**Background**

A maker of blade servers needs a plug-in mains power supply for its chassis. Up to four lie side by side under the blades and share the load. A technician must be able to replace one from the cold aisle while the chassis runs. We expect 60,000 a year. This is a mid-priced product: uptime comes first, then cost.

**Goals**

- Give 2500 W at 12 V DC, and 5 A at 3.3 V for standby, from mains rated 200 to 240 V AC, which may vary from 180 to 264 V.
- Draw no more than 16 A, the rating of the mains cord.
- Carry full load for 12 ms after the mains fails.
- Take air at up to 35 °C at the front and blow it out at the rear, at most 25 K warmer.
- Seat with at most 50 N from one hand. The connector resists with 80 N over the last 5 mm.
- Stay locked until released with a screwdriver.
- Weigh at most 4 kg.
- Show normal running and a fault at the front.

**Constraints**

- The bay is 103 mm wide and 41.4 mm high inside. Its front edges are bevelled by 1.5 mm, except at the upper right corner. The connector's rear plane lies 588 mm behind the rear face of the bay's front lip. The lip's lower edge is 42.4 mm above the bay's floor, with 5 mm free above that edge behind it.
- A keyway 12 mm wide and 1 mm deep runs along the bay's upper right edge. Other bays lack it, and must refuse this module.
- The chassis door leaves 15 mm in front of the lip's rear face when the module is locked.
- Everything connects blind at the rear. The chassis takes three mains contacts of 5 x 1.5 mm at 10 mm pitch, two output contacts of 20 x 3 mm, a 5 mm guide pin and a 2 x 6 card edge at 2.54 mm. Earth makes first and breaks last.
- Mains parts are insulated from the output and the case. Radio interference stays within the limits for data centres.
- Dry indoor air; continuous duty.

**Design reasoning**

**What 2500 W asks of a flat box**

The output current is 2500 / 12 = 208 A, continuously. I budget 247 W of loss, so the input is 2747 W: 13.7 A at 200 V and 15.3 A at 180 V, before the standby load and power factor. That sits just under the cord's 16 A.

Taking 247 W away with a 20 K rise needs 247 / (1.15 x 1005 x 0.020) = 10.7 l/s. The brief's 25 K would need 8.5 l/s.

The case is 102 x 41 x 570 mm, which leaves 0.5 mm a side and 0.4 mm above. I measure along it from the front edge of the cover's walls, and up from its underside.

**Two channels instead of a tube**

An extruded tube would be stiff, but board, fans and leads would have to go in from its ends, with the plugs out of reach. I use a tray and an inverted cover, both of 1 mm galvanised steel. Board and fans drop in from above, and all three plugs are fitted before the cover closes.

At 60,000 a year, progressive dies pay for the sheet parts. They ask for one thickness, 1 mm inner bend radii and threads in drawn collars. The grille is pierced, folded and zinc plated.

**Fans as tall as the case**

Between the tray's floor and the cover there are 39 mm. A standard 40 mm fan doesn't fit, so the cover has a window and the fan frames stand in it, flush with its top.

One counter-rotating fan moves 28 CFM, or 13.2 l/s, against no resistance at all. That leaves little for a packed case, and its failure would stop the cooling. Two stand side by side, on a bracket that closes the section round them.

The grille has 130 hexagonal holes, 3.8 mm across flats, with some 1630 mm² open. At 10.7 l/s the air passes them at 6.6 m/s. Its face steps back below a brow, which makes room for the handle and carries the two lamps.

**Mains in at the right, 12 V out at the left**

The mains enters at the right rear, runs forward through the filter chokes to the rectifiers and boost stage, and returns through two transformers to the output at the left rear.

The three bulk capacitors are 30 x 50 mm. Upright they would be taller than the case, so they lie in a row. Together they hold 1410 µF. Between 390 and 291 V that gives ½ x 0.00141 x (390² - 291²) = 48 J.

The mains semiconductors stand against two extruded aluminium sinks, with silicone pads behind those whose cases don't insulate. A 0.5 mm flame-retardant liner lies under the board and up the tray's walls; a second film lies under the cover.

**208 A in bars**

The board's six copper layers add up to about 0.56 mm. At 3.5 A/mm², 208 A needs 59 mm², so a track over 100 mm wide: more than the whole case. Solid tinned copper carries it instead:

- The plus bar, 3 x 18 mm, runs from the transformers' centre taps to the isolating switches: 3.9 A/mm².
- The minus bar, 8 mm square, runs from the output rectifiers to the shunt: 3.3 A/mm².
- Two bus bars, 3 x 20 mm, leave at the rear: 3.5 A/mm².

The board's foil only bridges the gaps between windings, switches and bars. The shunt measures the current for load sharing. The flat bars are blanked; the square one is sawn from stock. A third aluminium sink hangs from the cover and presses a soft pad on the minus bar, to draw off the rectifiers' heat.

**Earth first, mains out of reach**

The earth blade's tip is 2 mm further back than the bus bars' and 3 mm further than the mains blades'. It is bolted to a stud in the tray, so the safety earth doesn't rest on solder.

The mains blades end 5 mm inside the pockets of a glass-filled polyester housing. Its guide bore meets the chassis pin before any contact. The housing is moulded, with forked ears that the mating force seats against their screws.

**A handle that drives the module home**

A plain grip would pass the connector's full 80 N to the hand. A lever on one side would push the module askew in its bay. I use a handle across the whole front, with a hook at each side that rises behind the lip.

The pivots are 33 mm up. With the grip raised 60°, the hooks' highest corners are at 39.3 mm, below the cover's top, so they pass under the lip. Pushed down, they catch and draw the module in over about 7 mm.

With 5 mm to go, the lip's edge acts on an arm of 9.4 + 5² / 9.4 = 12.1 mm. The middle of the paddle is 22 mm below the pivots. The hand also pushes the module in directly, with 0.88 of its force at this angle, so it gives 80 x 12.1 / (22 + 0.88 x 12.1) = 30 N. Shut, it is 80 x 9.4 / (22 + 9.4) = 24 N.

The handle is a zinc die casting, drilled and painted. Its shape needs one parting plane and 2° of draft. Wave washers at the pivots hold it where it is left, so both hands are free while the module slides in.

A bought captive M4 screw locks it to a nut in the grille. A snap latch would be quicker, but it could open without a tool. Undone, the screw's spring lifts it 0.7 mm clear of the nut. Even then its head stays inside a steel sleeve, so it takes a screwdriver to fasten as well as to release.

**Key and shielding**

A tab of the tray stands 1 mm above the cover at the right rear. It runs in the keyway and stops against the ceiling of any other bay.

Thin stainless spring strips on the top and both sides bridge the gap between case and bay, which would otherwise leak interference.

**Order of assembly**

1. Press the standoffs and earth stud into the tray; lay in the liner.
2. Solder transformers, bars and shunt to the board in paste. Add the sinks with their devices, the cards and the remaining parts; fit the connector housing.
3. Lower the board in and screw it down; bolt the earth blade to its stud.
4. Fit the rear panel, the fans on their bracket, and the grille with its lamps. Plug in the leads.
5. Fit the output sink to the cover, and screw the cover on.
6. Snap in the shield strips, stick on the labels and fit the handle.

**Check against the brief**

- **Output, load sharing and replacement while running:** to be tested. The bars' current densities are worked out, but the switching stages and the foil between the bars rest on sums.
- **Standby:** missed. The model has no converter for the 5 A at 3.3 V. Its circuit and its room on the board have to be worked out, as have those of the other parts that aren't drawn, among them the mains fuse, the inrush limiter, the filter's capacitors, the output rectifiers and the isolating switches.
- **Input under 16 A:** about 15.5 A is estimated at 180 V and full load; to be tested. At 264 V the mains peaks at 373 V, below the boost stage's 390 V; that end needs its test too.
- **Hold-up of 12 ms:** the capacitors' ripple leaves about 43 J of the 48, so the estimate is 15.5 ms, but only 12.1 ms with capacitors 20% low. There is almost no margin, and none for ageing: more capacitance or an end voltage below 291 V has to be worked out, then tested.
- **Air at most 25 K warmer:** 20 K at 10.7 l/s. The flow through the packed case is to be tested.
- **Hand force of 50 N:** 30 N at the middle of the paddle and 40 N at its top, without friction; to be tested.
- **Locked until released by screwdriver:** met. A knob left finger-tight could be turned by hand. This screw's head lies 0.7 mm down its 7.4 mm sleeve when the thread catches, and 4.2 mm down when it is tight. A fingertip may start the thread, but can't follow it down.
- **Mass of 4 kg:** the budget was 3.2 kg and the estimate is 3.5 kg; to be weighed.
- **Lamps:** met, one green and one amber.
- **Bay and rear plane:** 102 x 41 mm fits 103 x 41.4 mm nominally, but the labels leave only 0.3 mm above, and the tolerances have to be worked out. The rear plane is met, at 18 + 570 = 588 mm behind the lip's rear face, with the hooks overlapping the lip by 3.1 mm.
- **Key:** to be tested. The tab stands 1 mm above the cover, as the keyway is deep. It overlaps a wrong bay's ceiling by 41 + 1 - 41.4 = 0.6 mm and has the same play as the cover. At 0.8 mm it would overlap by only 0.4 mm, which the tolerances of case and bay may use up. Whether 0.6 mm outlasts the tolerances has to be worked out.
- **Door room of 15 mm:** met; the lock screw's sleeve reaches furthest, at 13.5 mm.
- **Rear contacts and earth first:** met by blades of 5 x 1.5 mm at 10 mm pitch, bars of 20 x 3 mm and the tip positions, if the chassis' clips begin level with one another and its pin no further back. The buyer has yet to confirm this.
- **Insulation and interference:** to be tested.
- **Continuous duty in dry air:** not shown; the life of the fans and bulk capacitors has to be worked out.
- **Cost:** not costed.

Some weak spots stay open. The handle drives the module in but doesn't lever it out, so withdrawal takes the full 80 N as a straight pull. The brief sets no limit for this; the buyer has to be asked. The room behind the paddle is 8.5 mm deep and takes only the edge of a fingertip. The paddle is on the left, so the left pivot carries more than half the load. No flaps stop air flowing back through a dead fan; each fan has two motors instead. Whether the other fan then cools full load has to be worked out; if it doesn't, flaps must be added.

design.py (build123d, millimetres) builds the pieces and their assembly, and ends with product, the parts list, where each made piece names the folder of its shop programs. Its other words: bodies: what moves as one, the first standing still; joins: how the copies of a body hold; joints: a tree, each at 0 in the pose drawn; holds_by: the pair that keeps a setting, or hand, or load; stops: copies that meet at the end of a range; springs: their two ends; cables: drawn only; order: each copy with the way it comes from, and how far; show: about six seconds of the product at work; part_of: the larger machine; yearly: how many are made in a year; spec: the ratings, loads, sizes and flows of such a product; tools: tool points with their payload. Part 1 of 2:

FILE: design.py
"""2500 W hot-plug supply for a blade chassis: 200 to 240 V AC in, 12 V at 208 A out."""
from math import cos, radians, sin, sqrt, tan

from build123d import *


W, H, L = 102, 41, 570
T, R = 1, 1  # sheet, inner bend radius
STEP_X, STEP_Y = -2, 560  # the left half ends short of the hood over the mains contacts
WALL_X, WALL_TOP = W / 2 - T, 39  # the tray's walls, inside the cover's
NOSE_X, NOSE_Y = 47.5, -13.5  # the cover's tongue over the cheeks
CHEEK_JOG_Y, CHEEK_JOG_ANGLE = 0.2, 60
KEY_Y, KEY_L, KEY_X, KEY_TOP = 504, 16, 41, 42
EDGE_NOTCHES, REAR_NOTCH_X, WALL_SLOTS, SIDE_Z = (37, 164, 291, 418, 545), -30, (175, 345, 437), 7
CSK_D, CSK_HOLE, COLLAR_H = 5, 3.6, 1  # M3 screws with small flat heads, in drawn collars

# Fans (fan 40: holes 32 apart), their window and bracket
FAN, FAN_L, FAN_HOLES, FAN_BORE, FAN_HUB = 40, 56, 32, 37.6, 22
FAN_X, FAN_Y, FAN_Z = 20.5, 60, T + FAN / 2
FAN_FLANGE, FAN_WAIST, ROTOR_L, ROTOR_Y = 5, 19, 20, (2, 34)
WINDOW_X, WINDOW_Y, WINDOW_END = 42, 54.5, 117.5
TONGUE_X, TONGUE_L, TONGUE_Y = 33, 10.5, (72, 104)
LIP_X, LIP_W, LIP_JOG_ANGLE = 21, 25, 30  # the bracket's two lips pass under the cover
FAN_STOPS = ((-38, 6), (0, 15), (38, 6))  # middle and width of the tabs behind the fans
FOOT_W, GROMMET_X, GROMMET_Z = 8, 45, 30

# Grille
GRILLE_X, BROW_Y, BROW_Z, FACE_Y = 46.3, -26.5, 29.5, -16.5
HEX, HEX_PITCH, HEX_COLUMNS, HEX_TOP_Z = 3.8, 4.8, 18, 23.2
LAMP_X, LAMP_Z, LAMP_HOLE = (34, 41.7), 34.9, 4
LAMP_L, LAMP_LEG, LAMP_PITCH = 2.7, 5, 2.54  # LED 3: from its dome to its flange, then its legs

# Handle: its hooks stand behind the lip of the bay
PIVOT_Y, PIVOT_Z, PIVOT_D, PIVOT_HEAD, HUB_R = -18, 33, 4, 5.5, 7
HANDLE_X, ARM_T, BAR_Z, BAR_T, DRAFT, OPEN = 50.5, 2.4, 1.8, 2.3, 2, 60
HOOK_W, HOOK_TOP, HOOK_R = 3, 45.5, 0.8
PADDLE_X, PADDLE_TOP, PADDLE_T = -14.5, 19.7, 2
LUG_X, LUG_TOP, LUG_T = 33, 15, 2.5
STOP_Z, STOP_T = 20, 2.7

LOCK_X, LOCK_Z, LOCK_STROKE = 39, 9.3, 4.2
LOCK_D, LOCK_PITCH, CLINCH_HOLE = 4, 0.7, 5.4
FERRULE_D, FERRULE_L, FERRULE_SHANK, FERRULE_BORE, SPRING_SEAT = 9, 5.5, 6.2, 5.6, 2.5
THROAT_D, THROAT_L, POCKET_D, FERRULE_PRESS = 3.5, 0.8, 4.8, 0.09
HEAD_D, HEAD_H, NECK_D, LOCK_THREAD = 7, 2.8, 2.8, 3.6
SPRING_D, SPRING_WIRE = 5, 0.35
SPRING_L = FERRULE_L - SPRING_SEAT + LOCK_STROKE
NECK_L = SPRING_L + THROAT_L
SLEEVE_BORE, SLEEVE_L = 7.4, FERRULE_L + LOCK_STROKE + HEAD_H  # the head never stands out of the ferrule: it takes a screwdriver

# Shield strips
SHIELD_Y, SHIELD_PITCH, SHIELD_Z, TOP_HOOKS, SIDE_HOOKS = 18.6, 9.7, 20.5, 9, 3
SHIELD_T, SHIELD_R, SHIELD_RISE, SHIELD_SLOPE, SHIELD_SLIT = 0.05, 0.4, 2.7, 25, 0.4
SHIELD_SPINE, SHIELD_FINGER, SHIELD_HALF = 1.75, 4.3, 4.9  # from the crest
BARB, BARB_ROOT = 0.8, -0.95
SLOT_W, SLOT_L, SLOT_Y = 1.2, 4.9, 5.35

# Labels: x, y, width, length
RATING_LABEL, SERIAL_LABEL, LABEL_T = (0, 220.5, 66, 107), (-25, 306, 16, 57), 0.1

# Boards, liners and heat sinks
BOARD_X, BOARD_Y, BOARD_END, BOARD_Z, BOARD_T, BOARD_HOLE = 46, 124, 555.5, 5, 1.6, 3.2
DECK = BOARD_Z + BOARD_T
EDGE_X, EDGE_W, EDGE_END = -12, 17.4, 565  # for a 2 x 6 card-edge socket at 2.54: slot 17.78 x 7.5 deep, card 1.57
KEY_NOTCH = (KEY_X - 0.5, W / 2, KEY_Y - KEY_L / 2 - 1, KEY_Y + KEY_L / 2 + 1)  # board and liners drop in past the key
CARD_L, CARD_H, CARD_T, HEADER_PINS, HEADER_PITCH, HEADER_PIN = 56, 28, 1.6, 13, 2, 0.5
LINER_T, TOP_LINER_T, LINER_X, LINER_Y, PLUG_Y = 0.5, 0.25, 46.8, 123, 347
SPINE, SINK_H, FIN_L, FIN_T, FIN_PITCH, DEVICE_Z, PAD_T, TAP_DEPTH = 6, 31.5, 13, 1.2, 4.6, 18.8, 0.5, 8
DEVICE_T, DEVICE_BACK = 5, 2.4  # its thickness, and from its leads to its back
WASHER_T = 0.4  # spring washers keep the pads pressed as these creep
SINKS = {  # spine's x, first y, length, the side (in x) that has no fins
    "Boost": (30, 134, 162, -1), "Bridge": (7, 230, 90, 1), "Output": (-23.5, 358, 146, 1)}
FEET_Y, PADS_Y = {"Boost": (145, 256), "Bridge": (235, 292)}, {"Boost": (163, 221), "Bridge": (236, 312)}
DEVICES = {  # reference: kind and y, sink by sink; the rectifiers' cases insulate, and need no pad
    "Boost": {"D1": ("Rectifier", 239), "D10": ("Rectifier", 273), "D2": ("Boost diode", 174), "Q1": ("Mains MOSFET", 192), "Q2": ("Mains MOSFET", 210)},
    "Bridge": {f"Q{3 + i}": ("Mains MOSFET", 247 + 18 * i) for i in range(4)}}
SINK_TOP_X, SINK_TOP_SCREWS = -33, (363, 425, 500)
SINK_HEAD, GAP, GAP_PAD_T, GAP_PAD_L = 4, 1.5, 2, 108  # the output sink hangs from the cover, and presses a soft pad on the minus bar

# The 208 A run in bars, which are soldered along their feet: plus bar, isolating switches, bus bar; bus bar, shunt, minus bar
TRANSFORMER_X, STAGE_Y = 9.5, (386, 434)
BUS_X, BUS_T, BUS_H, BUS_Y, BUS_ROOT, BUS_TIP, BUS_LIFT = (-21, -33), 3, 20, 506, 553, 566, 9
BUS_LEG, BUS_LEGS, BUS_SLOPE = 3, (6, 20, 34), 14
PLUS_X, PLUS_H, PLUS_LIFT, TAP_W = -10, 18, 4, 8
PLUS_FEET = [*[(y - TAP_W / 2, y + TAP_W / 2) for y in STAGE_Y], (BUS_Y - TAP_W, BUS_ROOT)]
MINUS, MINUS_Y, MINUS_END = 8, 362, 498  # square bar
SHUNT_W, SHUNT_GAP, SHUNT_LAP = 4, BUS_Y - MINUS_END, 14

HOUSING_H, HOUSING_T, HOUSING_DRAFT = 12, 2.5, 1
CONTACT_Z = DECK + HOUSING_H / 2
GUIDE_X, GUIDE_D, GUIDE_BORE = 5.5, 9, 5
EARTH_X, BLADE_PITCH, BLADE_T, BLADE_H, POCKET = 14.5, 10, 1.5, 5, 8
SHROUD_X = (EARTH_X - 6, EARTH_X + 2 * BLADE_PITCH + 6)
BLADE_Y, BLADE_TIP, EARTH_TIP, BLADE_LEG, BLADE_LEGS, NOSE_ANGLE = 537, 565, 568, 2, (2, 8), 20
EARS, EAR_W = ((3, 547), (42, 547)), 8
EARTH_STUD, EARTH_STUD_D, EARTH_STUD_H, EARTH_HOLE = (7, 530), 7.1, 8, 8  # STANDOFF M4x8: it stands through the board
BOARD_SCREWS = ((-9, 129.5), (41, 129), (-1.5, 182), (-16, 306), (41.5, 312), (-23.5, 353), (11, 360), (41, 457), (-33, 470), (-41, 549))
STANDOFFS, STANDOFF_D = (*BOARD_SCREWS, *EARS), 5.4
PANEL_Y, PANEL_X, VENT, VENT_PITCH, VENT_Z = 556, WALL_X - T - 0.2, 5, 6, 4.5

# Soldered parts: their leads as x, y, diameter
CAN_X, CAN_D, CAN_L, CAN_PITCH = -30, 30, 50, 59  # the bulk capacitors lie in a row, with room before each vent
LEAD_L, LEAD_PLAY, PLUG_H = BOARD_T + 1.2, 0.3, 8
TO247_LEADS = [(x, 0, 1.2) for x in (-5.45, 0, 5.45)]
LEADS = {
    "Rectifier": [(x, 0, 1.2) for x in (-12.5, -2.5, 5, 12.5)],  # GBJ: + ~ ~ -, seen on its marked face
    "Boost diode": TO247_LEADS[::2], "Mains MOSFET": TO247_LEADS,
    "Bulk capacitor": [(x, 27.5, 1.2) for x in (-5, 5)],
    "Filter choke": [(x, y, 1.6) for x in (7, -7) for y in (7, -7)],
    "Boost choke": [(0, y, 1.8) for y in (13, -13)],
    "Resonant choke": [(-4, y, 1.6) for y in (-11, 11)],
    "Transformer": [(14.5, y, 1.6) for y in (-8, 8)] + [(-14.5, 0, 2)] + [(PLUS_X - TRANSFORMER_X, s * y, 2) for s in (-1, 1) for y in (8.5, 13, 17.5)],
    "Shunt": [(0, y, 0.8) for y in (-2, 2)],
    "Fan header": [(x, 0, 0.5) for x in (-3, -1, 1, 3)], "Lamp header": [(x, 0, 0.5) for x in (-2, 0, 2)],
    "Card header": [(CARD_T + HEADER_PITCH * (1 + j), HEADER_PITCH * (i - (HEADER_PINS - 1) / 2), HEADER_PIN) for i in range(HEADER_PINS) for j in (0, 1)],
    "Bus bar": [(0, y, BUS_LEG * sqrt(2)) for y in BUS_LEGS],
    "Plus bar": [(0, y + TAP_W / 2, BUS_LEG * sqrt(2)) for y, _ in PLUS_FEET], "Minus bar": [],
    "Mains blade": [(0, y, 2.5) for y in BLADE_LEGS], "Earth blade": [(0, y, 2.5) for y in BLADE_LEGS]}
PARTS = {  # reference: kind, x, y, turn
    **{ref: (kind, SINKS[sink][0] + SINKS[sink][3] * (SPINE / 2 + PAD_T * (kind != "Rectifier") + DEVICE_BACK), y, 90 * SINKS[sink][3])
       for sink, row in DEVICES.items() for ref, (kind, y) in row.items()},
    **{f"C{1 + i}": ("Bulk capacitor", CAN_X, 152 + CAN_PITCH * i, 0) for i in range(3)},
    "L1": ("Filter choke", 25, 503, 0), "L2": ("Filter choke", 24, 471, 0),
    "L3": ("Boost choke", 6.5, 152, 0), "L4": ("Resonant choke", 26, 320, 0),
    **{f"T{1 + i}": ("Transformer", TRANSFORMER_X, y, 0) for i, y in enumerate(STAGE_Y)},
    "R1": ("Shunt", BUS_X[1] + (BUS_T + SHUNT_W) / 2, MINUS_END + SHUNT_GAP / 2, 0),
    "J1": ("Mains blade", EARTH_X + 2 * BLADE_PITCH, BLADE_Y, 0), "J2": ("Mains blade", EARTH_X + BLADE_PITCH, BLADE_Y, 0),
    "J3": ("Earth blade", EARTH_X, BLADE_Y, 0), "J4": ("Bus bar", BUS_X[0], BUS_Y, 0), "J5": ("Bus bar", BUS_X[1], BUS_Y, 0),
    "J6": ("Card header", -14, 198, 0), "J7": ("Card header", 2, 486, 180),
    "J8": ("Fan header", -15, PLUG_Y, 90), "J9": ("Fan header", -6, PLUG_Y, 90), "J10": ("Lamp header", 3, PLUG_Y, 90),
    "J12": ("Plus bar", PLUS_X, 0, 0), "J13": ("Minus bar", SINKS["Output"][0], MINUS_Y, 0)}

UP = (Align.CENTER, Align.CENTER, Align.MIN)
DOWN = (Align.CENTER, Align.CENTER, Align.MAX)
FORWARD = (90, 0, 0)  # turns +z toward the front
ON_EDGE = Plane.YZ.location  # stands a flat piece up, along the case


def top(x, y):
    return Location((x, y, H))


def under(x, y, z=0):
    return Location((x, y, z), (180, 0, 0))


def sides(y, z, x=W / 2):
    return [Location((s * x, y, z), (0, 90 * s, 0)) for s in (1, -1)]


# Screw seats: on the outer face, with z pointing out
GRILLE_TOP_SEATS = [top(x, -9.5) for x in (-41, -7.3, 26.4)]
GRILLE_FLOOR_SEATS = [under(x, -9.5) for x in (-30, 30)]
BRACKET_SEATS = [top(x, 47) for x in (-28.6, 28.6)]
SINK_SEATS = [top(SINK_TOP_X, y) for y in SINK_TOP_SCREWS]
PANEL_TOP_SEATS = [top(-11, 549.5)]
PANEL_FLOOR_SEATS = [under(x, 564) for x in (10, 38)]
WALL_SEATS = [*sides(6, 9.5), *sides(137, SIDE_Z), *sides(297, SIDE_Z), *sides(550, SIDE_Z)]
PIVOT_SEATS = sides(PIVOT_Y, PIVOT_Z, NOSE_X + T)
COVER_SEATS = GRILLE_TOP_SEATS + BRACKET_SEATS + PANEL_TOP_SEATS + WALL_SEATS
FLOOR_SEATS = GRILLE_FLOOR_SEATS + PANEL_FLOOR_SEATS
FAN_SCREWS = [(s * FAN_X + k * FAN_HOLES / 2, FAN_Z - FAN_HOLES / 2) for s in (-1, 1) for k in (-1, 1)]
SHIELD_SEATS = [top(0, SHIELD_Y), *sides(SHIELD_Y, SHIELD_Z)]


def front(y):
    """The plane across the case at y: x to the right, z up, its normal toward the front."""
    return Plane.XZ.offset(-y)


def rectangle(x0, x1, y0, y1, radius=0, mode=Mode.ADD):
    with Locations(((x0 + x1) / 2, (y0 + y1) / 2)):
        if radius:
            RectangleRounded(abs(x1 - x0), abs(y1 - y0), radius, mode=mode)
        else:
            Rectangle(abs(x1 - x0), abs(y1 - y0), mode=mode)


def folded(points, t=T, r=R):
    """The section of a sheet whose middle runs through the points."""
    with BuildSketch() as section:
        with BuildLine():
            FilletPolyline(points, radius=r + t / 2)
        trace(line_width=t)
    return section.sketch


def countersinks(seats):
    with Locations(*seats):
        Cylinder(CSK_HOLE / 2, T, align=DOWN, mode=Mode.SUBTRACT)
        Cone(CSK_HOLE / 2, CSK_D / 2, (CSK_D - CSK_HOLE) / 2, align=DOWN, mode=Mode.SUBTRACT)


def collars(seats):
    """Drawn and tapped M3 collars in the sheet that lies under the seats."""
    with Locations(*[seat * Pos(0, 0, -T) for seat in seats]):
        Cylinder((3 + T) / 2, T + COLLAR_H, align=DOWN)
        Cylinder(3 / 2, T + COLLAR_H, align=DOWN, mode=Mode.SUBTRACT)


def wall_slots():
    with BuildSketch(Plane.YZ) as slots:
        with Locations(*[(y, SIDE_Z) for y in WALL_SLOTS]):
            SlotOverall(5, 3)
    extrude(slots.sketch, amount=W / 2, both=True, mode=Mode.SUBTRACT)


def rear_step():
    with BuildSketch() as step:
        rectangle(-W, STEP_X, STEP_Y, L + 5, 1)
    extrude(step.sketch, amount=H, mode=Mode.SUBTRACT)


def make_cover():
    x, z = (W - T) / 2, H - T / 2
    with BuildPart() as cover:
        with BuildSketch(front(L)):
            add(folded([(-x, T), (-x, z), (x, z), (x, T)]))
        extrude(amount=L)
        with BuildSketch(Plane.XY.offset(H - T)):
            rectangle(-NOSE_X, NOSE_X, NOSE_Y, 2, 0.5)
        extrude(amount=T)
        rear_step()
        stop_y = FAN_Y + FAN_L + 0.8
        with BuildSketch(Plane.XY.offset(H - T)):  # fan window
            rectangle(-WINDOW_X, WINDOW_X, WINDOW_Y, WINDOW_END)
            for s in (-1, 1):
                rectangle(s * LIP_X - LIP_W / 2 - 0.4, s * LIP_X + LIP_W / 2 + 0.4, WINDOW_Y - 2.8, WINDOW_Y)
                for y in TONGUE_Y:
                    rectangle(s * TONGUE_X, s * W / 2, y - TONGUE_L / 2, y + TONGUE_L / 2, 1.5, Mode.SUBTRACT)
            for middle, width in FAN_STOPS:
                rectangle(middle - width / 2 - T, middle + width / 2 + T, WINDOW_END, stop_y + R + T + 0.5)
        extrude(amount=T, mode=Mode.SUBTRACT)
        for middle, width in FAN_STOPS:
            with BuildSketch(Plane.YZ.offset(middle)):
                add(folded([(stop_y + 4, z), (stop_y + T / 2, z), (stop_y + T / 2, H - 5)]))
            extrude(amount=width / 2, both=True)
        with BuildSketch(Plane.XY.offset(H)):  # opening for the key
            rectangle(KEY_X - 0.3, W, KEY_Y - KEY_L / 2 - 0.3, KEY_Y + KEY_L / 2 + 0.3)
        extrude(amount=-2.5, mode=Mode.SUBTRACT)
        for seat, hooks in zip(SHIELD_SEATS, (TOP_HOOKS, SIDE_HOOKS, SIDE_HOOKS)):
            with BuildSketch(Plane(seat)):
                with GridLocations(SHIELD_PITCH, 2 * SLOT_Y, hooks, 2):
                    Rectangle(SLOT_L, SLOT_W)
            extrude(amount=-T, mode=Mode.SUBTRACT)
        with BuildSketch(Plane.YZ):
            with Locations(*[(y, T) for y in EDGE_NOTCHES]):
                RectangleRounded(4, 4, 0.5)
        extrude(amount=W / 2, both=True, mode=Mode.SUBTRACT)
        with BuildSketch(Plane(top(REAR_NOTCH_X, STEP_Y))):
            RectangleRounded(4, 2, 0.5)
        extrude(amount=-T, mode=Mode.SUBTRACT)
        wall_slots()
        countersinks(COVER_SEATS + SINK_SEATS)
    return cover.part


def make_tray():
    x, cheek, root_y = WALL_X - T / 2, NOSE_X - T / 2, 3
    jog = (x - cheek) / tan(radians(CHEEK_JOG_ANGLE))
    with BuildPart() as tray:
        for s in (-1, 1):  # the walls step in to the cheeks that carry the handle
            with BuildSketch(Plane.XY.offset(2.5)):
                add(folded([(s * x, root_y), (s * x, CHEEK_JOG_Y), (s * cheek, CHEEK_JOG_Y - jog), (s * cheek, BROW_Y)]))
            extrude(amount=WALL_TOP - 2.5)
        with BuildSketch(Plane.YZ):
            rectangle(BROW_Y - 5, FACE_Y + 0.5, 0, BROW_Z, 1)
        extrude(amount=W / 2, both=True, mode=Mode.SUBTRACT)
        with BuildSketch(front(L)):
            add(folded([(-x, WALL_TOP), (-x, T / 2), (x, T / 2), (x, WALL_TOP)]))
        extrude(amount=L - root_y)
        with BuildSketch():
            rectangle(-GRILLE_X, GRILLE_X, NOSE_Y - 0.5, root_y + 2, 0.5)
        extrude(amount=T)
        with BuildSketch(front(KEY_Y)):  # key against the wrong bay
            add(folded([(x, WALL_TOP), (x, KEY_TOP - T / 2), (KEY_X, KEY_TOP - T / 2)]))
        extrude(amount=KEY_L / 2, both=True)
        rear_step()
        with BuildSketch(Plane.YZ):  # the hooks of the side strips lift out with the cover
            rectangle(SHIELD_Y - 7, SHIELD_Y + 7, SHIELD_Z - 13, H, 1)
        extrude(amount=W / 2, both=True, mode=Mode.SUBTRACT)
        with BuildSketch():
            with Locations(*STANDOFFS):
                Circle(STANDOFF_D / 2)
            with Locations(EARTH_STUD):
                Circle(EARTH_STUD_D / 2)
            with Locations((-FAN_X, FAN_Y - T / 2), (FAN_X, FAN_Y - T / 2)):
                Rectangle(FOOT_W + 0.5, T + 0.4)
        extrude(amount=T, mode=Mode.SUBTRACT)
        wall_slots()
        countersinks(FLOOR_SEATS)
        collars(WALL_SEATS + PIVOT_SEATS)
    return tray.part


def hexagons(points):
    with Locations(*points):
        RegularPolygon(HEX / 2, 6, major_radius=False, rotation=90)


def hex_row(v, count, shifted):
    return [((i - (HEX_COLUMNS - 1 - shifted) / 2) * HEX_PITCH, v) for i in range(count)]


def make_grille():
    row, side, bend = HEX_PITCH * sqrt(3) / 2, HEX / sqrt(3), R + T
    brow, face = BROW_Y + T / 2, FACE_Y + T / 2
    fold_z, fold_y = BROW_Z + bend - side / 2, BROW_Y + bend - side / 2  # the second row runs round the brow's edge
    beside = row + 0.2  # its neighbours stay one sheet clear of that bend
    with BuildPart() as grille:
        with BuildSketch(Plane.YZ):
            add(folded([(-4, H - 1.5 * T), (brow, H - 1.5 * T), (brow, BROW_Z + T / 2), (face, BROW_Z + T / 2), (face, 1.5 * T), (-4, 1.5 * T)]))
        extrude(amount=GRILLE_X, both=True)
        with BuildSketch(front(BROW_Y)):
            hexagons(hex_row(fold_z + beside, 15, False) + hex_row(fold_z, 15, True))
            with Locations(*[(x, LAMP_Z) for x in LAMP_X]):
                Circle(LAMP_HOLE / 2)
            for s in (-1, 1):  # reliefs at the ends of the top bend
                rectangle(s * (GRILLE_X - T), s * W / 2, H - T - bend, H)
        extrude(amount=-bend, mode=Mode.SUBTRACT)
        with BuildSketch(Plane.XY.offset(BROW_Z)):
            hexagons(hex_row(fold_y, 15, True) + hex_row(fold_y + beside, HEX_COLUMNS, False))
        extrude(amount=T, mode=Mode.SUBTRACT)
        with BuildSketch(front(FACE_Y)):
            for i, count in enumerate((17, 18, 16, 16, 15)):
                hexagons(hex_row(HEX_TOP_Z - i * row, count, i % 2 == 0))
            with Locations((LOCK_X, LOCK_Z)):
                Circle(CLINCH_HOLE / 2)
        extrude(amount=-T, mode=Mode.SUBTRACT)
        collars(GRILLE_TOP_SEATS + GRILLE_FLOOR_SEATS)
    return grille.part

def make_fan_bracket():
    y, z, lip_y = FAN_Y - T / 2, H - T / 2, WINDOW_Y - 0.3
    jog = T / tan(radians(LIP_JOG_ANGLE))
    with BuildPart() as bracket:
        with BuildSketch(front(FAN_Y)):  # it closes the section round the fans
            rectangle(-PANEL_X, PANEL_X, T, H - 2.5, 1)
            for s in (-1, 1):
                rectangle(s * FAN_X - FOOT_W / 2, s * FAN_X + FOOT_W / 2, 0.1, T)
        extrude(amount=T)
        with BuildSketch(Plane.YZ):
            add(folded([(y, H - 3), (y, z), (WINDOW_Y + 0.3, z)]))
        extrude(amount=WINDOW_X - 0.5, both=True)
        for s in (-1, 1):
            with BuildSketch(Plane.YZ.offset(s * LIP_X)):
                add(folded([(lip_y + 1, z), (lip_y, z), (lip_y - jog, z - T), (42, z - T)]))
            extrude(amount=LIP_W / 2, both=True)
        with BuildSketch(front(FAN_Y)):
            with Locations((-FAN_X, FAN_Z), (FAN_X, FAN_Z)):
                Circle(FAN_BORE / 2)
            rectangle(-W / 2, W / 2, 3.5, H - 4, mode=Mode.INTERSECT)
            with Locations(*FAN_SCREWS):
                Circle(4.3 / 2)
            with Locations((GROMMET_X, GROMMET_Z)):
                Circle(4 / 2)
            rectangle(GROMMET_X, W / 2, GROMMET_Z - 1, GROMMET_Z + 1)  # the lamps' leads slip in from the side
        extrude(amount=T, mode=Mode.SUBTRACT)
        collars(BRACKET_SEATS)
    return bracket.part


def make_rear_panel():
    y, gap = PANEL_Y + T / 2, 0.4
    across = [(i - 7.5) * VENT_PITCH for i in range(16)]
    free = [x for x in across if x not in BUS_X]
    rows = [across[1:4], across[:8], free[:6], free, free, free]
    with BuildPart() as panel:
        with BuildSketch(Plane.YZ):
            add(folded([(y - 12, H - 1.5 * T), (y, H - 1.5 * T), (y, T)]))
        extrude(amount=PANEL_X, both=True)
        with BuildSketch(front(PANEL_Y)):
            rectangle(STEP_X + 1, W / 2, 0, 2 * T + R + 0.5)
            rectangle(-W / 2, R - PANEL_X, 0, T + R)
        extrude(amount=-T, mode=Mode.SUBTRACT)
        with BuildSketch(Plane.YZ.offset(STEP_X + 2)):
            add(folded([(y, 5), (y, 1.5 * T), (L - 1, 1.5 * T)]))
        extrude(amount=46)
        with BuildSketch(front(PANEL_Y)):
            rectangle(EDGE_X - EDGE_W / 2 - gap, EDGE_X + EDGE_W / 2 + gap, BOARD_Z - 1, DECK + gap, 0.5)
            rectangle(GUIDE_X - GUIDE_D / 2 - gap, SHROUD_X[1] + gap, DECK - gap, DECK + HOUSING_H + gap, 1)
            with Locations(*[(x, VENT_Z + 3.5 * VENT_PITCH) for x in BUS_X]):
                RectangleRounded(VENT, VENT + 3 * VENT_PITCH, 0.5)
            with Locations(*[(x, VENT_Z + j * VENT_PITCH) for j, row in enumerate(rows) for x in row]):
                RectangleRounded(VENT, VENT, 0.5)
        extrude(amount=-T, mode=Mode.SUBTRACT)
        collars(PANEL_TOP_SEATS + PANEL_FLOOR_SEATS)
    return panel.part


def paddle_block():
    """The paddle's outline, drafted from the parting plane to its face."""
    with BuildPart() as block:
        with BuildSketch(front(FACE_Y)) as outline:
            rectangle(0.7 - HANDLE_X, PADDLE_X, BAR_Z, PADDLE_TOP)
            fillet(outline.vertices().group_by(Axis.Y)[-1], 4)
            fillet(outline.vertices().group_by(Axis.Y)[0], 2)
        extrude(amount=FACE_Y - PIVOT_Y + HUB_R + PADDLE_T, taper=DRAFT)
        fillet(block.edges().group_by(Axis.Y)[0], 0.8)
    return block.part


def make_handle_casting():
    inner, floor, depth = HANDLE_X - ARM_T, BAR_Z + BAR_T, FACE_Y - PIVOT_Y + HUB_R
    with BuildPart() as finger_room:
        with BuildSketch(front(FACE_Y)):
            rectangle(-inner, 0, floor, H, 0.8)
        extrude(amount=depth, taper=DRAFT)
        fillet(finger_room.edges().group_by(Axis.Y)[0], 0.4)
    with BuildPart() as paddle:
        add(paddle_block())
        add(finger_room.part, mode=Mode.SUBTRACT)
    with BuildPart() as stops:  # they lie flat under the cheeks when it is open
        with BuildSketch(front(FACE_Y)):
            for s in (-1, 1):
                rectangle(s * (NOSE_X - T + 0.1), s * (inner + 1), STOP_Z, PIVOT_Z, 0.4)
        extrude(amount=STOP_T, taper=DRAFT)
        split(bisect_by=Plane(Location((0, PIVOT_Y, PIVOT_Z), (OPEN, 0, 0))).offset(BROW_Z - PIVOT_Z), keep=Keep.BOTTOM)
    with BuildPart() as handle:
        with BuildSketch(front(FACE_Y)):
            rectangle(-HANDLE_X, HANDLE_X, BAR_Z, HOOK_TOP + 5, 2.5)
        extrude(amount=depth + 1, taper=DRAFT)
        with BuildSketch(front(FACE_Y)):
            rectangle(-inner, inner, floor, HOOK_TOP + 10, 0.8)
        extrude(amount=depth + 1, taper=-DRAFT, mode=Mode.SUBTRACT)
        mirror(about=front(FACE_Y))
        with BuildSketch(Plane.YZ) as side:
            rectangle(PIVOT_Y - HUB_R, FACE_Y, 0, PIVOT_Z)
            with Locations((PIVOT_Y, PIVOT_Z)):
                Circle(HUB_R)
            rectangle(FACE_Y - HOOK_W / 2, FACE_Y + HOOK_W / 2, PIVOT_Z, HOOK_TOP, HOOK_R)
            fillet(side.vertices().filter_by_position(Axis.Y, PIVOT_Z + 5, PIVOT_Z + HUB_R + 0.5), 1)
        extrude(amount=W, both=True, mode=Mode.INTERSECT)
        add(paddle.part)
        with BuildSketch(front(FACE_Y)) as lug:
            rectangle(LUG_X, inner + 0.7, floor - 1, LUG_TOP)
            fillet(lug.vertices().group_by(Axis.Y)[-1], 4)
        extrude(amount=LUG_T, taper=DRAFT)
        lug_face = handle.faces().filter_by(Plane.XZ).sort_by_distance((LOCK_X, FACE_Y - LUG_T, LOCK_Z))[0]
        fillet([e for e in lug_face.edges() if e.center().Z < floor + 1 or e.center().X > inner - 0.1], 0.4)
        add(stops.part)
    return handle.part


def make_handle():
    with BuildPart() as handle:
        add(make_handle_casting())
        with Locations(Location((LOCK_X, FACE_Y, LOCK_Z), FORWARD)):
            Cylinder(FERRULE_SHANK / 2, LUG_T, align=UP, mode=Mode.SUBTRACT)
        with Locations(*sides(PIVOT_Y, PIVOT_Z, HANDLE_X)):
            CounterSinkHole((PIVOT_D + 0.1) / 2, (PIVOT_HEAD + 0.3) / 2, ARM_T + 0.5, 90)
    return handle.part


def revolved(profile):
    with BuildPart() as body:
        with BuildSketch(Plane.XZ):
            Polygon(*profile, align=None)
        revolve(axis=Axis.Z)
    return body.part


def cross(span, width):
    """The outline of a cross recess."""
    arm = [(span / 2, -width / 2), (span / 2, width / 2), (width / 2, width / 2)]
    return [p for x, y in ((1, 0), (0, 1), (-1, 0), (0, -1)) for p in [(u * x - v * y, u * y + v * x) for u, v in arm]]


def recess(z, outline, depth):
    with BuildSketch(Plane.XY.offset(z)) as drive:
        Polygon(*outline, align=None)
    extrude(drive.sketch, amount=-depth, mode=Mode.SUBTRACT)


PIVOT_L, PIVOT_THREAD, PIVOT_RECESS = HANDLE_X - NOSE_X, 3, (cross(2.8, 0.7), 1.2)
RELIEF_D, RELIEF_L = 2.3, 0.5  # the thread runs out in it, so the shoulder seats on the cheek
LOCK_RECESS, LOCK_SLOT = (cross(3.6, 0.9), 1.8), (0.9, 0.7)


def pivot_profile(shank=3):
    cone = (PIVOT_HEAD - PIVOT_D) / 2
    return [(0, -PIVOT_THREAD), (shank / 2 - 0.3, -PIVOT_THREAD), (shank / 2, 0.3 - PIVOT_THREAD), (shank / 2, 0), (PIVOT_D / 2, 0),
            (PIVOT_D / 2, PIVOT_L - cone), (PIVOT_HEAD / 2, PIVOT_L), (0, PIVOT_L)]


def make_pivot_screw():
    with BuildPart() as screw:
        add(revolved(pivot_profile()))
        recess(PIVOT_L, *PIVOT_RECESS)
        with Locations((0, 0, -RELIEF_L)):
            add(tube(PIVOT_D, RELIEF_D, RELIEF_L), mode=Mode.SUBTRACT)
    return screw.part


def make_captive_screw():
    tip, r = -NECK_L - LOCK_THREAD, LOCK_D / 2
    with BuildPart() as screw:
        add(revolved([(0, tip), (r - 0.3, tip), (r, tip + 0.3), (r, -NECK_L), (NECK_D / 2, -NECK_L), (NECK_D / 2, 0), (HEAD_D / 2, 0),
                      (HEAD_D / 2, HEAD_H - 0.3), (HEAD_D / 2 - 0.3, HEAD_H), (0, HEAD_H)]))
        recess(HEAD_H, *LOCK_RECESS)
        with Locations((0, 0, HEAD_H)):
            Box(HEAD_D, *LOCK_SLOT, align=DOWN, mode=Mode.SUBTRACT)
    return screw.part


def make_ferrule():
    end, shank, floor = 0.2 - LUG_T, (FERRULE_SHANK + FERRULE_PRESS) / 2, SPRING_SEAT - THROAT_L
    return revolved([(POCKET_D / 2, floor), (POCKET_D / 2, end), (shank - 0.2, end), (shank, end + 0.2), (shank, 0), (FERRULE_D / 2, 0), (FERRULE_D / 2, SLEEVE_L),
                     (SLEEVE_BORE / 2, SLEEVE_L), (SLEEVE_BORE / 2, FERRULE_L), (FERRULE_BORE / 2, FERRULE_L), (FERRULE_BORE / 2, SPRING_SEAT), (THROAT_D / 2, SPRING_SEAT), (THROAT_D / 2, floor)])


def tube(outer, bore, height):
    with BuildPart() as ring:
        Cylinder(outer / 2, height, align=UP)
        Hole(bore / 2)
    return ring.part


def make_spring():
    return tube(SPRING_D, SPRING_D - 2 * SPRING_WIRE, SPRING_L)


def make_shield(hooks):
    """An arch of fingers on a spine; every second one snaps through the case, with a lip that leads it in."""
    arch = lambda u: SHIELD_RISE - u * tan(radians(SHIELD_SLOPE))
    half = [(SHIELD_HALF, arch(SHIELD_HALF)), (SHIELD_HALF, BARB_ROOT), (SHIELD_HALF - BARB, BARB_ROOT - BARB), (SHIELD_HALF, BARB_ROOT - 2 * BARB)]
    with BuildPart() as strip:
        with BuildSketch(Plane.YZ):
            add(folded([(-u, v) for u, v in half[::-1]] + [(0, SHIELD_RISE)] + half, SHIELD_T, SHIELD_R))
        extrude(amount=((hooks - 0.5) * SHIELD_PITCH - SHIELD_SLIT) / 2, both=True)
        for u, count, pitch, width in ((SHIELD_SPINE, 2 * hooks - 2, SHIELD_PITCH / 2, SHIELD_SLIT), (SHIELD_FINGER, hooks - 1, SHIELD_PITCH, SHIELD_PITCH / 2)):
            with Locations(*[Rot(0, 0, turn) * Location((0, u, arch(u)), (-SHIELD_SLOPE, 0, 0)) for turn in (0, 180)]):
                with GridLocations(pitch, 0, count, 1):
                    Box(width, 8, 12, align=(Align.CENTER, Align.MIN, Align.CENTER), mode=Mode.SUBTRACT)
    return strip.part


def make_top_shield():
    return make_shield(TOP_HOOKS)


def make_side_shield():
    return make_shield(SIDE_HOOKS)


def film(width, length, thickness=LABEL_T):
    with BuildPart() as label:
        with BuildSketch():
            RectangleRounded(width, length, 1)
        extrude(amount=thickness)
    return label.part


def make_rating_label():
    return film(*RATING_LABEL[2:])


def make_serial_label():
    return film(*SERIAL_LABEL[2:])


def make_liner():
    x, z = LINER_X - LINER_T / 2, T + LINER_T / 2
    with BuildPart() as liner:
        with BuildSketch(front(BOARD_END)):
            add(folded([(-x, WALL_TOP), (-x, z), (x, z), (x, WALL_TOP)], LINER_T, LINER_T))
        extrude(amount=BOARD_END - LINER_Y)
        with BuildSketch():
            rectangle(*KEY_NOTCH, 1)
            with Locations(*STANDOFFS):
                Circle(STANDOFF_D / 2 + 0.5)
            with Locations(EARTH_STUD):
                Circle(EARTH_HOLE / 2)
        extrude(amount=H, mode=Mode.SUBTRACT)
        with BuildSketch(Plane.YZ):  # the leads come in here
            rectangle(PLUG_Y - 6, PLUG_Y + 6, 25, H, 1)
        extrude(amount=-W / 2, mode=Mode.SUBTRACT)
    return liner.part


def make_top_liner():  # under the cover, over all that is at mains voltage
    with BuildPart() as liner:
        with BuildSketch():
            rectangle(-PANEL_X, PANEL_X, LINER_Y, PANEL_Y - 13, 1)
            rectangle(-W / 2, PLUS_X, PLUG_Y - 6, L, 1, Mode.SUBTRACT)
            rectangle(*KEY_NOTCH, 1, Mode.SUBTRACT)
        extrude(amount=TOP_LINER_T)
    return liner.part


def sink_place(name):
    return Location((*SINKS[name][:2], DECK))


def sink_section(name):
    side, head = SINKS[name][3], H - T - DECK - SINK_HEAD
    with BuildSketch() as section:
        if name == "Output":
            rectangle(-SPINE / 2, SPINE / 2, MINUS + GAP, head + SINK_HEAD, 0.4)
            rectangle(0, -SPINE / 2 - FIN_L, head, head + SINK_HEAD, 0.4)
            fins = [head + FIN_T / 2 - i * FIN_PITCH for i in (1, 2, 3)]
        else:
            rectangle(-SPINE / 2, SPINE / 2, 0, SINK_H, 0.4)
            fins = [DEVICE_Z + (i + 0.5) * FIN_PITCH for i in range(-4, 3)]
        for z in fins:
            rectangle(0, -side * (SPINE / 2 + FIN_L), z - FIN_T / 2, z + FIN_T / 2, 0.4)
    return section.sketch


def sink_holes(name):
    """Tapped M3 holes: mouth, direction, depth of thread."""
    x, first, _, side = SINKS[name]
    if name == "Output":
        return [((SINK_TOP_X - x, y - first, H - T - DECK), (0, 0, -1), SINK_HEAD) for y in SINK_TOP_SCREWS]
    holes = [((side * SPINE / 2, y - first, DEVICE_Z), (-side, 0, 0), SPINE) for _, y in DEVICES[name].values()]
    return holes + [((0, y - first, 0), (0, 0, 1), TAP_DEPTH) for y in FEET_Y[name]]


def make_sink(name):
    with BuildPart() as sink:
        with BuildSketch(Plane.XZ):
            add(sink_section(name))
        extrude(amount=-SINKS[name][2])
        for mouth, way, depth in sink_holes(name):
            with Locations(Plane(mouth, z_dir=way)):
                Cylinder(3 / 2, depth, align=UP, mode=Mode.SUBTRACT)
                if depth == TAP_DEPTH:
                    Cylinder(2.5 / 2, depth + 1.5, align=UP, mode=Mode.SUBTRACT)
    return sink.part


def make_pad(name):  # insulates the devices from their sink
    with BuildPart() as pad:
        with BuildSketch():
            rectangle(*PADS_Y[name], 0.5, 28, 1)
            with Locations(*[(y, DEVICE_Z) for _, y in DEVICES[name].values()]):
                Circle(3.1 / 2, mode=Mode.SUBTRACT)
        extrude(amount=PAD_T / 2, both=True)
    return pad.part


def pad_place(name):
    x, _, _, side = SINKS[name]
    return Pos(x + side * (SPINE + PAD_T) / 2, 0, DECK) * ON_EDGE


def make_output_pad():  # drawn free, into the bar that it presses on
    return film(SPINE, GAP_PAD_L, GAP_PAD_T)


def make_connector_housing():
    length, pockets = L - BOARD_END, [(EARTH_X + i * BLADE_PITCH, CONTACT_Z) for i in range(3)]
    with BuildPart() as shrouds:
        with BuildSketch(front(BOARD_END)):
            rectangle(*SHROUD_X, DECK, DECK + HOUSING_H, 1.5)
            with Locations((GUIDE_X, CONTACT_Z)):
                Circle(GUIDE_D / 2)
        extrude(amount=length, taper=HOUSING_DRAFT)
        for more, depth, taper in ((0.2, length, HOUSING_DRAFT), (0.6, 1.2, 25)):  # pockets, then their funnels
            with BuildSketch(front(BOARD_END - length)):
                with Locations(*pockets):
                    RectangleRounded(POCKET + 2 * more, POCKET + 2 * more, 0.8 + more)
                with Locations((GUIDE_X, CONTACT_Z)):
                    Circle(GUIDE_BORE / 2 + 1.8 * more)
            extrude(amount=-depth, taper=taper, mode=Mode.SUBTRACT)
    with BuildPart() as housing:
        with BuildSketch(front(BOARD_END)):
            rectangle(EARS[0][0] - EAR_W / 2, EARS[1][0] + EAR_W / 2, DECK, DECK + HOUSING_H, 0.5)
            with Locations(*pockets):
                Rectangle(BLADE_T + 0.5, BLADE_H + 0.5, mode=Mode.SUBTRACT)
        extrude(amount=HOUSING_T)
        add(mirror(shrouds.part, about=front(BOARD_END), mode=Mode.PRIVATE))
        for x, y in EARS:  # forked ears: the mating force seats them against their screws
            with BuildSketch(front(BOARD_END - HOUSING_T)):
                rectangle(x - EAR_W / 2, x + EAR_W / 2, DECK, DECK + HOUSING_T, 0.5)
            extrude(amount=BOARD_END - HOUSING_T - y + 3, taper=0.5)
            with BuildSketch(Plane.XY.offset(DECK)):
                with Locations((x, y - 5)):
                    SlotCenterToCenter(10, 3.4, rotation=90)
            extrude(amount=HOUSING_T, mode=Mode.SUBTRACT)
    return housing.part


def solder_legs(kind, width):
    with Locations(*[(y, -LEAD_L / 2) for _, y, _ in LEADS[kind]]):
        Rectangle(width, LEAD_L)


def contact(kind, thickness, root, tip, low, high, leg, slope=0):
    """A flat contact that stands on the board, with solder legs and a blade."""
    with BuildPart() as blade:
        with BuildSketch() as outline:
            rectangle(0, tip, low, high)
            chamfer(outline.vertices().group_by(Axis.X)[-1], 1.5)
            rectangle(0, root, 0, high)
            if slope:
                Polygon((0, high), (0, high - slope), (2.5 * slope, high), align=None, mode=Mode.SUBTRACT)
            solder_legs(kind, leg)
        extrude(amount=thickness / 2, both=True)
    return blade.part


def bevelled(blank, thickness):
    """The nose leads in on both broad faces, where the chassis' clips press; a third of its thickness is left."""
    tip, angle = blank.bounding_box().max.X, radians(NOSE_ANGLE)
    with BuildPart() as blade:
        add(blank)
        for s in (-1, 1):
            split(bisect_by=Plane((tip, 0, s * thickness / 6), z_dir=(sin(angle), 0, s * cos(angle))), keep=Keep.BOTTOM)
    return blade.part


def bus_blank():
    return contact("Bus bar", BUS_T, BUS_ROOT - BUS_Y, BUS_TIP - BUS_Y, BUS_LIFT, BUS_LIFT + BUS_H, BUS_LEG, BUS_SLOPE)


def mains_blank(tip=BLADE_TIP):
    return contact("Mains blade", BLADE_T, BOARD_END - HOUSING_T - BLADE_Y, tip - BLADE_Y, (HOUSING_H - BLADE_H) / 2, (HOUSING_H + BLADE_H) / 2, BLADE_LEG)


def earth_blank():  # the longest; its foot is bolted metal to metal on a stud of its own
    along, aside, foot = EARTH_STUD[1] - BLADE_Y, EARTH_STUD[0] - EARTH_X, EARTH_STUD_H - DECK + BLADE_T / 2
    with BuildPart() as blade:
        add(mains_blank(EARTH_TIP))
        with BuildSketch(Plane.YZ.offset(along)):
            add(folded([(HOUSING_H - 1, 0), (foot, 0), (foot, aside - 4.5)], BLADE_T, BLADE_T))
        extrude(amount=4.5, both=True)
        with BuildSketch():
            rectangle(along, BLADE_H, HOUSING_H - 1 - BLADE_H, HOUSING_H - 1)
        extrude(amount=BLADE_T / 2, both=True)
        with Locations(Location((along, 0, aside), FORWARD)):
            Hole(4.3 / 2)
    return blade.part


def make_bus_bar():
    return bevelled(bus_blank(), BUS_T)


def make_mains_blade():
    return bevelled(mains_blank(), BLADE_T)


def make_earth_blade():
    return bevelled(earth_blank(), BLADE_T)


def make_plus_bar():  # from the centre taps to the isolating switches; it bridges the windings' outer ends
    with BuildPart() as bar:
        with BuildSketch():
            rectangle(PLUS_FEET[0][0], BUS_ROOT, PLUS_LIFT, PLUS_LIFT + PLUS_H)
            for foot in PLUS_FEET:
                rectangle(*foot, 0, PLUS_LIFT)
            solder_legs("Plus bar", BUS_LEG)
        extrude(amount=BUS_T / 2, both=True)
    return bar.part


def make_minus_bar():  # along the rectifiers' sources, whose heat it gathers, to the shunt
    with BuildPart() as bar:
        Box(MINUS, MINUS_END - MINUS_Y, MINUS, align=(Align.CENTER, Align.MIN, Align.MIN))
    return bar.part


def place(ref):
    _, x, y, turn = PARTS[ref]
    return Location((x, y, DECK), (0, 0, turn))


def places(kind):
    return [place(ref) for ref in PARTS if PARTS[ref][0] == kind]

BOARD_OUTLINE = [(-BOARD_X, BOARD_Y), (BOARD_X, BOARD_Y),
                 (BOARD_X, KEY_NOTCH[2]), (KEY_NOTCH[0], KEY_NOTCH[2]), (KEY_NOTCH[0], KEY_NOTCH[3]), (BOARD_X, KEY_NOTCH[3]),
                 (BOARD_X, BOARD_END), (EDGE_X + EDGE_W / 2, BOARD_END), (EDGE_X + EDGE_W / 2, EDGE_END),
                 (EDGE_X - EDGE_W / 2, EDGE_END), (EDGE_X - EDGE_W / 2, BOARD_END), (-BOARD_X, BOARD_END)]
SINK_FEET = [(SINKS[name][0], y) for name in FEET_Y for y in FEET_Y[name]]

CARD_PINS = [(y + CARD_L / 2, x - CARD_T + HEADER_PITCH) for x, y, _ in LEADS["Card header"]]


def make_main_board():
    with BuildPart() as board:
        with BuildSketch():
            Polygon(*BOARD_OUTLINE, align=None)
            with Locations(*STANDOFFS, *SINK_FEET):
                Circle(BOARD_HOLE / 2, mode=Mode.SUBTRACT)
            with Locations(EARTH_STUD):
                Circle(EARTH_HOLE / 2, mode=Mode.SUBTRACT)
            add([Pos(0, 0, -DECK) * place(ref) * Pos(x, y) * Face(Wire.make_circle((d + LEAD_PLAY) / 2))
                 for ref in PARTS for x, y, d in LEADS[PARTS[ref][0]]], mode=Mode.SUBTRACT)
        extrude(amount=BOARD_T)
    return board.part


def make_control_card():
    with BuildPart() as card:
        with BuildSketch():
            rectangle(0, CARD_L, 0, CARD_H)
            with Locations(*CARD_PINS):
                Circle((HEADER_PIN + LEAD_PLAY) / 2, mode=Mode.SUBTRACT)
        extrude(amount=CARD_T)
    return card.part


def card_place(ref):
    return place(ref) * Pos(0, -CARD_L / 2) * ON_EDGE


# Bought parts
def leads(kind, height):
    for x, y, d in LEADS[kind]:
        with Locations((x, y, -LEAD_L)):
            Cylinder(d / 2, LEAD_L + height, align=UP)


def make_device(kind, width, low, high):
    """An upright power package with its back toward +y."""
    with BuildPart() as device:
        with BuildSketch(front(DEVICE_BACK)):
            rectangle(-width / 2, width / 2, low, high)
            with Locations((0, DEVICE_Z)):
                Circle(3.2 / 2, mode=Mode.SUBTRACT)
        extrude(amount=DEVICE_T)
        leads(kind, low + 1)
    return device.part


def make_bulk_capacitor():
    with BuildPart() as can:
        with Locations(Location((0, 0, CAN_D / 2), FORWARD)):
            Cylinder(CAN_D / 2, CAN_L)
        fillet(can.edges().filter_by(GeomType.CIRCLE), 1.5)
        leads("Bulk capacitor", CAN_D / 2)
        with Locations(*[(x, y - 1.5, CAN_D / 2) for x, y, _ in LEADS["Bulk capacitor"]]):
            Box(1.4, 4.4, 1.4)
    return can.part


def make_toroid(kind, base, outer, bore, height, upright=False):
    with BuildPart() as choke:
        with Locations(Location((0, 0, outer / 2 + 1), FORWARD) if upright else Location((0, 0, height / 2 + 1))):
            Cylinder(outer / 2, height)
            Cylinder(bore / 2, height, mode=Mode.SUBTRACT)
        fillet(choke.edges().filter_by(GeomType.CIRCLE), 3.5)
        Box(*base, 2, align=UP)
        leads(kind, 1)
    return choke.part


def make_cored(kind, width, length, height):
    """Two ferrite halves round a winding whose axis lies along y."""
    with BuildPart() as core:
        with Locations((0, 0, 2)):
            Box(width, length, height - 2, align=UP)
            Box(width - 7, length - 10, height, align=UP, mode=Mode.SUBTRACT)
        with Locations(Location((0, 0, height / 2 + 1), FORWARD)):
            Cylinder(min(width - 8, height - 2) / 2, length - 10)
        Box(width, length, 2, align=UP)
        leads(kind, 1)
    return core.part


def make_transformer():
    """The secondary's copper plates: its outer ends lie on the board beside the rectifiers, its centre tap laps the plus bar."""
    x = PLUS_X - TRANSFORMER_X
    with BuildPart() as transformer:
        add(make_cored("Transformer", 35, 42, 28))
        with Locations((x + 0.5, -13), (x + 0.5, 13)):
            Box(4, 13, 2, align=UP)
        with Locations((x + BUS_T / 2 + 0.5, 0)):
            Box(1, TAP_W, PLUS_H, align=UP)
    return transformer.part


def make_shunt():
    with BuildPart() as shunt:
        Box(SHUNT_W, SHUNT_GAP + 2 * SHUNT_LAP, MINUS, align=UP)
        Box(SHUNT_W, SHUNT_GAP, 1, align=UP, mode=Mode.SUBTRACT)
        leads("Shunt", 2)
    return shunt.part


def make_block(kind, width, length, height):
    with BuildPart() as block:
        Box(width, length, height, align=UP)
        leads(kind, 1)
    return block.part


def make_card_header():
    with BuildPart() as header:
        with Locations((CARD_T + 1.5 * HEADER_PITCH, 0)):
            Box(2 * HEADER_PITCH, HEADER_PINS * HEADER_PITCH, 2, align=UP)
        for x, y, d in LEADS["Card header"]:
            z = x - CARD_T + HEADER_PITCH
            with BuildSketch(front(y)):
                rectangle(x - 0.2, x + 0.2, -LEAD_L, z)
                rectangle(-0.8, x + 0.2, z - 0.2, z + 0.2)
            extrude(amount=0.2, both=True)
    return header.part


def make_fan_frame():  # two latched halves, drawn as one
    """Two counter-rotating stages; the air runs along +y."""
    with BuildPart() as frame:
        with BuildSketch(Plane.XZ):
            Circle(FAN / 2 - 0.1)
            Rectangle(13, FAN)
        extrude(amount=-FAN_L)
        for y, length in ((0, FAN_FLANGE), ((FAN_L - FAN_WAIST) / 2, FAN_WAIST), (FAN_L - FAN_FLANGE, FAN_FLANGE)):
            with BuildSketch(front(y)):
                RectangleRounded(FAN, FAN, 3.5)
                with GridLocations(FAN_HOLES, FAN_HOLES, 2, 2):
                    Circle(3.5 / 2, mode=Mode.SUBTRACT)
            extrude(amount=-length)
        with BuildSketch(front(FAN_L / 2)):  # seam between the stages, and the latch across it
            Rectangle(FAN + 1, FAN + 1)
            RectangleRounded(FAN - 0.6, FAN - 0.6, 3.2, mode=Mode.SUBTRACT)
            Rectangle(13, FAN + 1, mode=Mode.SUBTRACT)
        extrude(amount=0.2, both=True, mode=Mode.SUBTRACT)
        with Locations((-14, FAN_L / 2 - 2, FAN / 2), (-12, FAN_L / 2 + 1.5, FAN / 2)):
            Box(2, 3.5, 1.2, align=DOWN, mode=Mode.SUBTRACT)
        with BuildSketch(Plane.XZ):
            Circle(FAN_BORE / 2)
        extrude(amount=-FAN_L, mode=Mode.SUBTRACT)
        with BuildSketch(front(FAN_L / 2)):  # motors on their struts
            Circle(FAN_HUB / 2)
            for angle in (45, -45):
                Rectangle(FAN_BORE + 1, 1.2, rotation=angle)
        extrude(amount=5, both=True)
        with Locations(Location((0, FAN_L / 2, 0), FORWARD)):
            Cylinder(3 / 2, FAN_L - 10)
    return frame.part


def make_fan_rotor(blades, lean):
    with BuildPart() as rotor:
        with PolarLocations(FAN_BORE / 3, blades):
            Box(FAN_BORE / 3, 0.9, ROTOR_L, rotation=(lean, 0, 0))
        Cylinder(FAN_BORE / 2 - 0.4, ROTOR_L, mode=Mode.INTERSECT)
        Cylinder(FAN_HUB / 2, ROTOR_L)
        Hole(3.1 / 2)
    return rotor.part


def make_screw(length, head=5.6, height=2.4, d=3):
    """Pan head with a cross recess."""
    with BuildPart() as screw:
        Cylinder(head / 2, height, align=UP)
        fillet(screw.edges().sort_by(Axis.Z)[-1], height / 2)
        Cylinder(d / 2, length, align=DOWN)
        recess(height, cross(d, 0.7), 1.4)
    return screw.part


def make_flat_screw(length):
    with BuildPart() as screw:
        add(revolved([(0, -length), (1.2, -length), (1.5, 0.3 - length), (1.5, 1.5 - CSK_D / 2), (CSK_D / 2, 0), (0, 0)]))
        recess(0, cross(2.6, 0.6), 1)
    return screw.part


def make_clinch_nut():
    return revolved([(LOCK_D / 2, -0.9), (CLINCH_HOLE / 2, -0.9), (CLINCH_HOLE / 2, 0), (7.9 / 2, 0), (7.9 / 2, 2), (LOCK_D / 2, 2)])


def make_grommet():
    return revolved([(1.25, 1.2), (3.25, 1.2), (3.25, 0), (2, 0), (2, -T), (3.25, -T), (3.25, -T - 1.2), (1.25, -T - 1.2)])


def make_lamp_holder():
    r = LAMP_HOLE / 2 - 0.05
    return revolved([(1.5, 0.3), (2.2, 0.8), (2.7, 0.8), (2.95, 0.5), (2.95, 0), (r, 0), (r, -T), (r + 0.4, -T), (r - 0.1, -LAMP_L), (1.5, -LAMP_L)])


def make_lamp():
    with BuildPart() as lamp:
        Sphere(1.5)
        Cylinder(1.5, LAMP_L, align=DOWN)
        with Locations((0, 0, -LAMP_L)):
            Cylinder(3.8 / 2, 1, align=DOWN)
            with GridLocations(0, LAMP_PITCH, 1, 2):
                Box(0.5, 0.5, LAMP_LEG, align=DOWN)
    return lamp.part


FANS = [Location((s * FAN_X, FAN_Y, FAN_Z)) for s in (-1, 1)]
LAMPS = [Location((x, BROW_Y, LAMP_Z), FORWARD) for x in LAMP_X]
LOCK = Location((LOCK_X, FACE_Y - LUG_T, LOCK_Z), FORWARD)
DEVICE_SEATS = [place(ref) * Location((0, DEVICE_BACK - DEVICE_T, DEVICE_Z), FORWARD) for row in DEVICES.values() for ref in row]
EARTH_SEAT = Pos(*EARTH_STUD, EARTH_STUD_H + BLADE_T)


def at(spots, part):
    return [spot * part for spot in spots]


if __name__ == "__main__":
    assembly = Compound(children=[
        Location() * make_tray(),  # Tray-1
        Location() * make_cover(),  # Cover-1
        Location() * make_grille(),  # Grille-1
        Location() * make_fan_bracket(),  # Fan bracket-1
        Location() * make_rear_panel(),  # Rear panel-1
        Location() * make_handle(),  # Handle-1
        *at(sides(PIVOT_Y, PIVOT_Z, NOSE_X), make_pivot_screw()),  # Pivot screw
        *at(sides(PIVOT_Y, PIVOT_Z, NOSE_X), tube(9, 4.3, 0.5)),  # Wave washer
        LOCK * make_ferrule(),  # Ferrule-1
        LOCK * Pos(0, 0, SPRING_SEAT) * make_spring(),  # Spring-1
        LOCK * Pos(0, 0, SPRING_SEAT + SPRING_L) * make_captive_screw(),  # Captive screw-1
        Location((LOCK_X, FACE_Y + T, LOCK_Z), (-90, 0, 0)) * make_clinch_nut(),  # Clinch nut-1
        SHIELD_SEATS[0] * make_top_shield(),  # Top shield-1
        *at(SHIELD_SEATS[1:], make_side_shield()),  # Side shield
        top(*RATING_LABEL[:2]) * make_rating_label(),  # Rating label-1
        top(*SERIAL_LABEL[:2]) * make_serial_label(),  # Serial label-1
        *at(LAMPS, make_lamp_holder()),  # Lamp holder
        LAMPS[0] * make_lamp(),  # Green lamp-1
        LAMPS[1] * make_lamp(),  # Amber lamp-1
        *at(FANS, make_fan_frame()),  # Fan frame
        *at(FANS, Location((0, ROTOR_Y[0] + ROTOR_L / 2, 0), FORWARD) * make_fan_rotor(5, 40)),  # Inlet rotor
        *at(FANS, Location((0, ROTOR_Y[1] + ROTOR_L / 2, 0), FORWARD) * make_fan_rotor(3, -40)),  # Outlet rotor
        *at(FANS, Pos(0, FAN_L / 2, FAN / 2) * film(11, 45)),  # Fan label
        Location((GROMMET_X, FAN_Y - T, GROMMET_Z), FORWARD) * make_grommet(),  # Grommet-1
        Location() * make_liner(),  # Liner-1
        Pos(0, 0, H - T - TOP_LINER_T) * make_top_liner(),  # Top liner-1
        Pos(0, 0, BOARD_Z) * make_main_board(),  # Main board-1
        card_place("J6") * make_control_card(),  # Primary card-1
        card_place("J7") * make_control_card(),  # Secondary card-1
        sink_place("Boost") * make_sink("Boost"),  # Boost sink-1
        sink_place("Bridge") * make_sink("Bridge"),  # Bridge sink-1
        sink_place("Output") * make_sink("Output"),  # Output sink-1
        pad_place("Boost") * make_pad("Boost"),  # Boost pad-1
        pad_place("Bridge") * make_pad("Bridge"),  # Bridge pad-1
        place("J13") * Pos(0, GAP_PAD_L / 2, MINUS + GAP - GAP_PAD_T) * make_output_pad(),  # Output pad-1
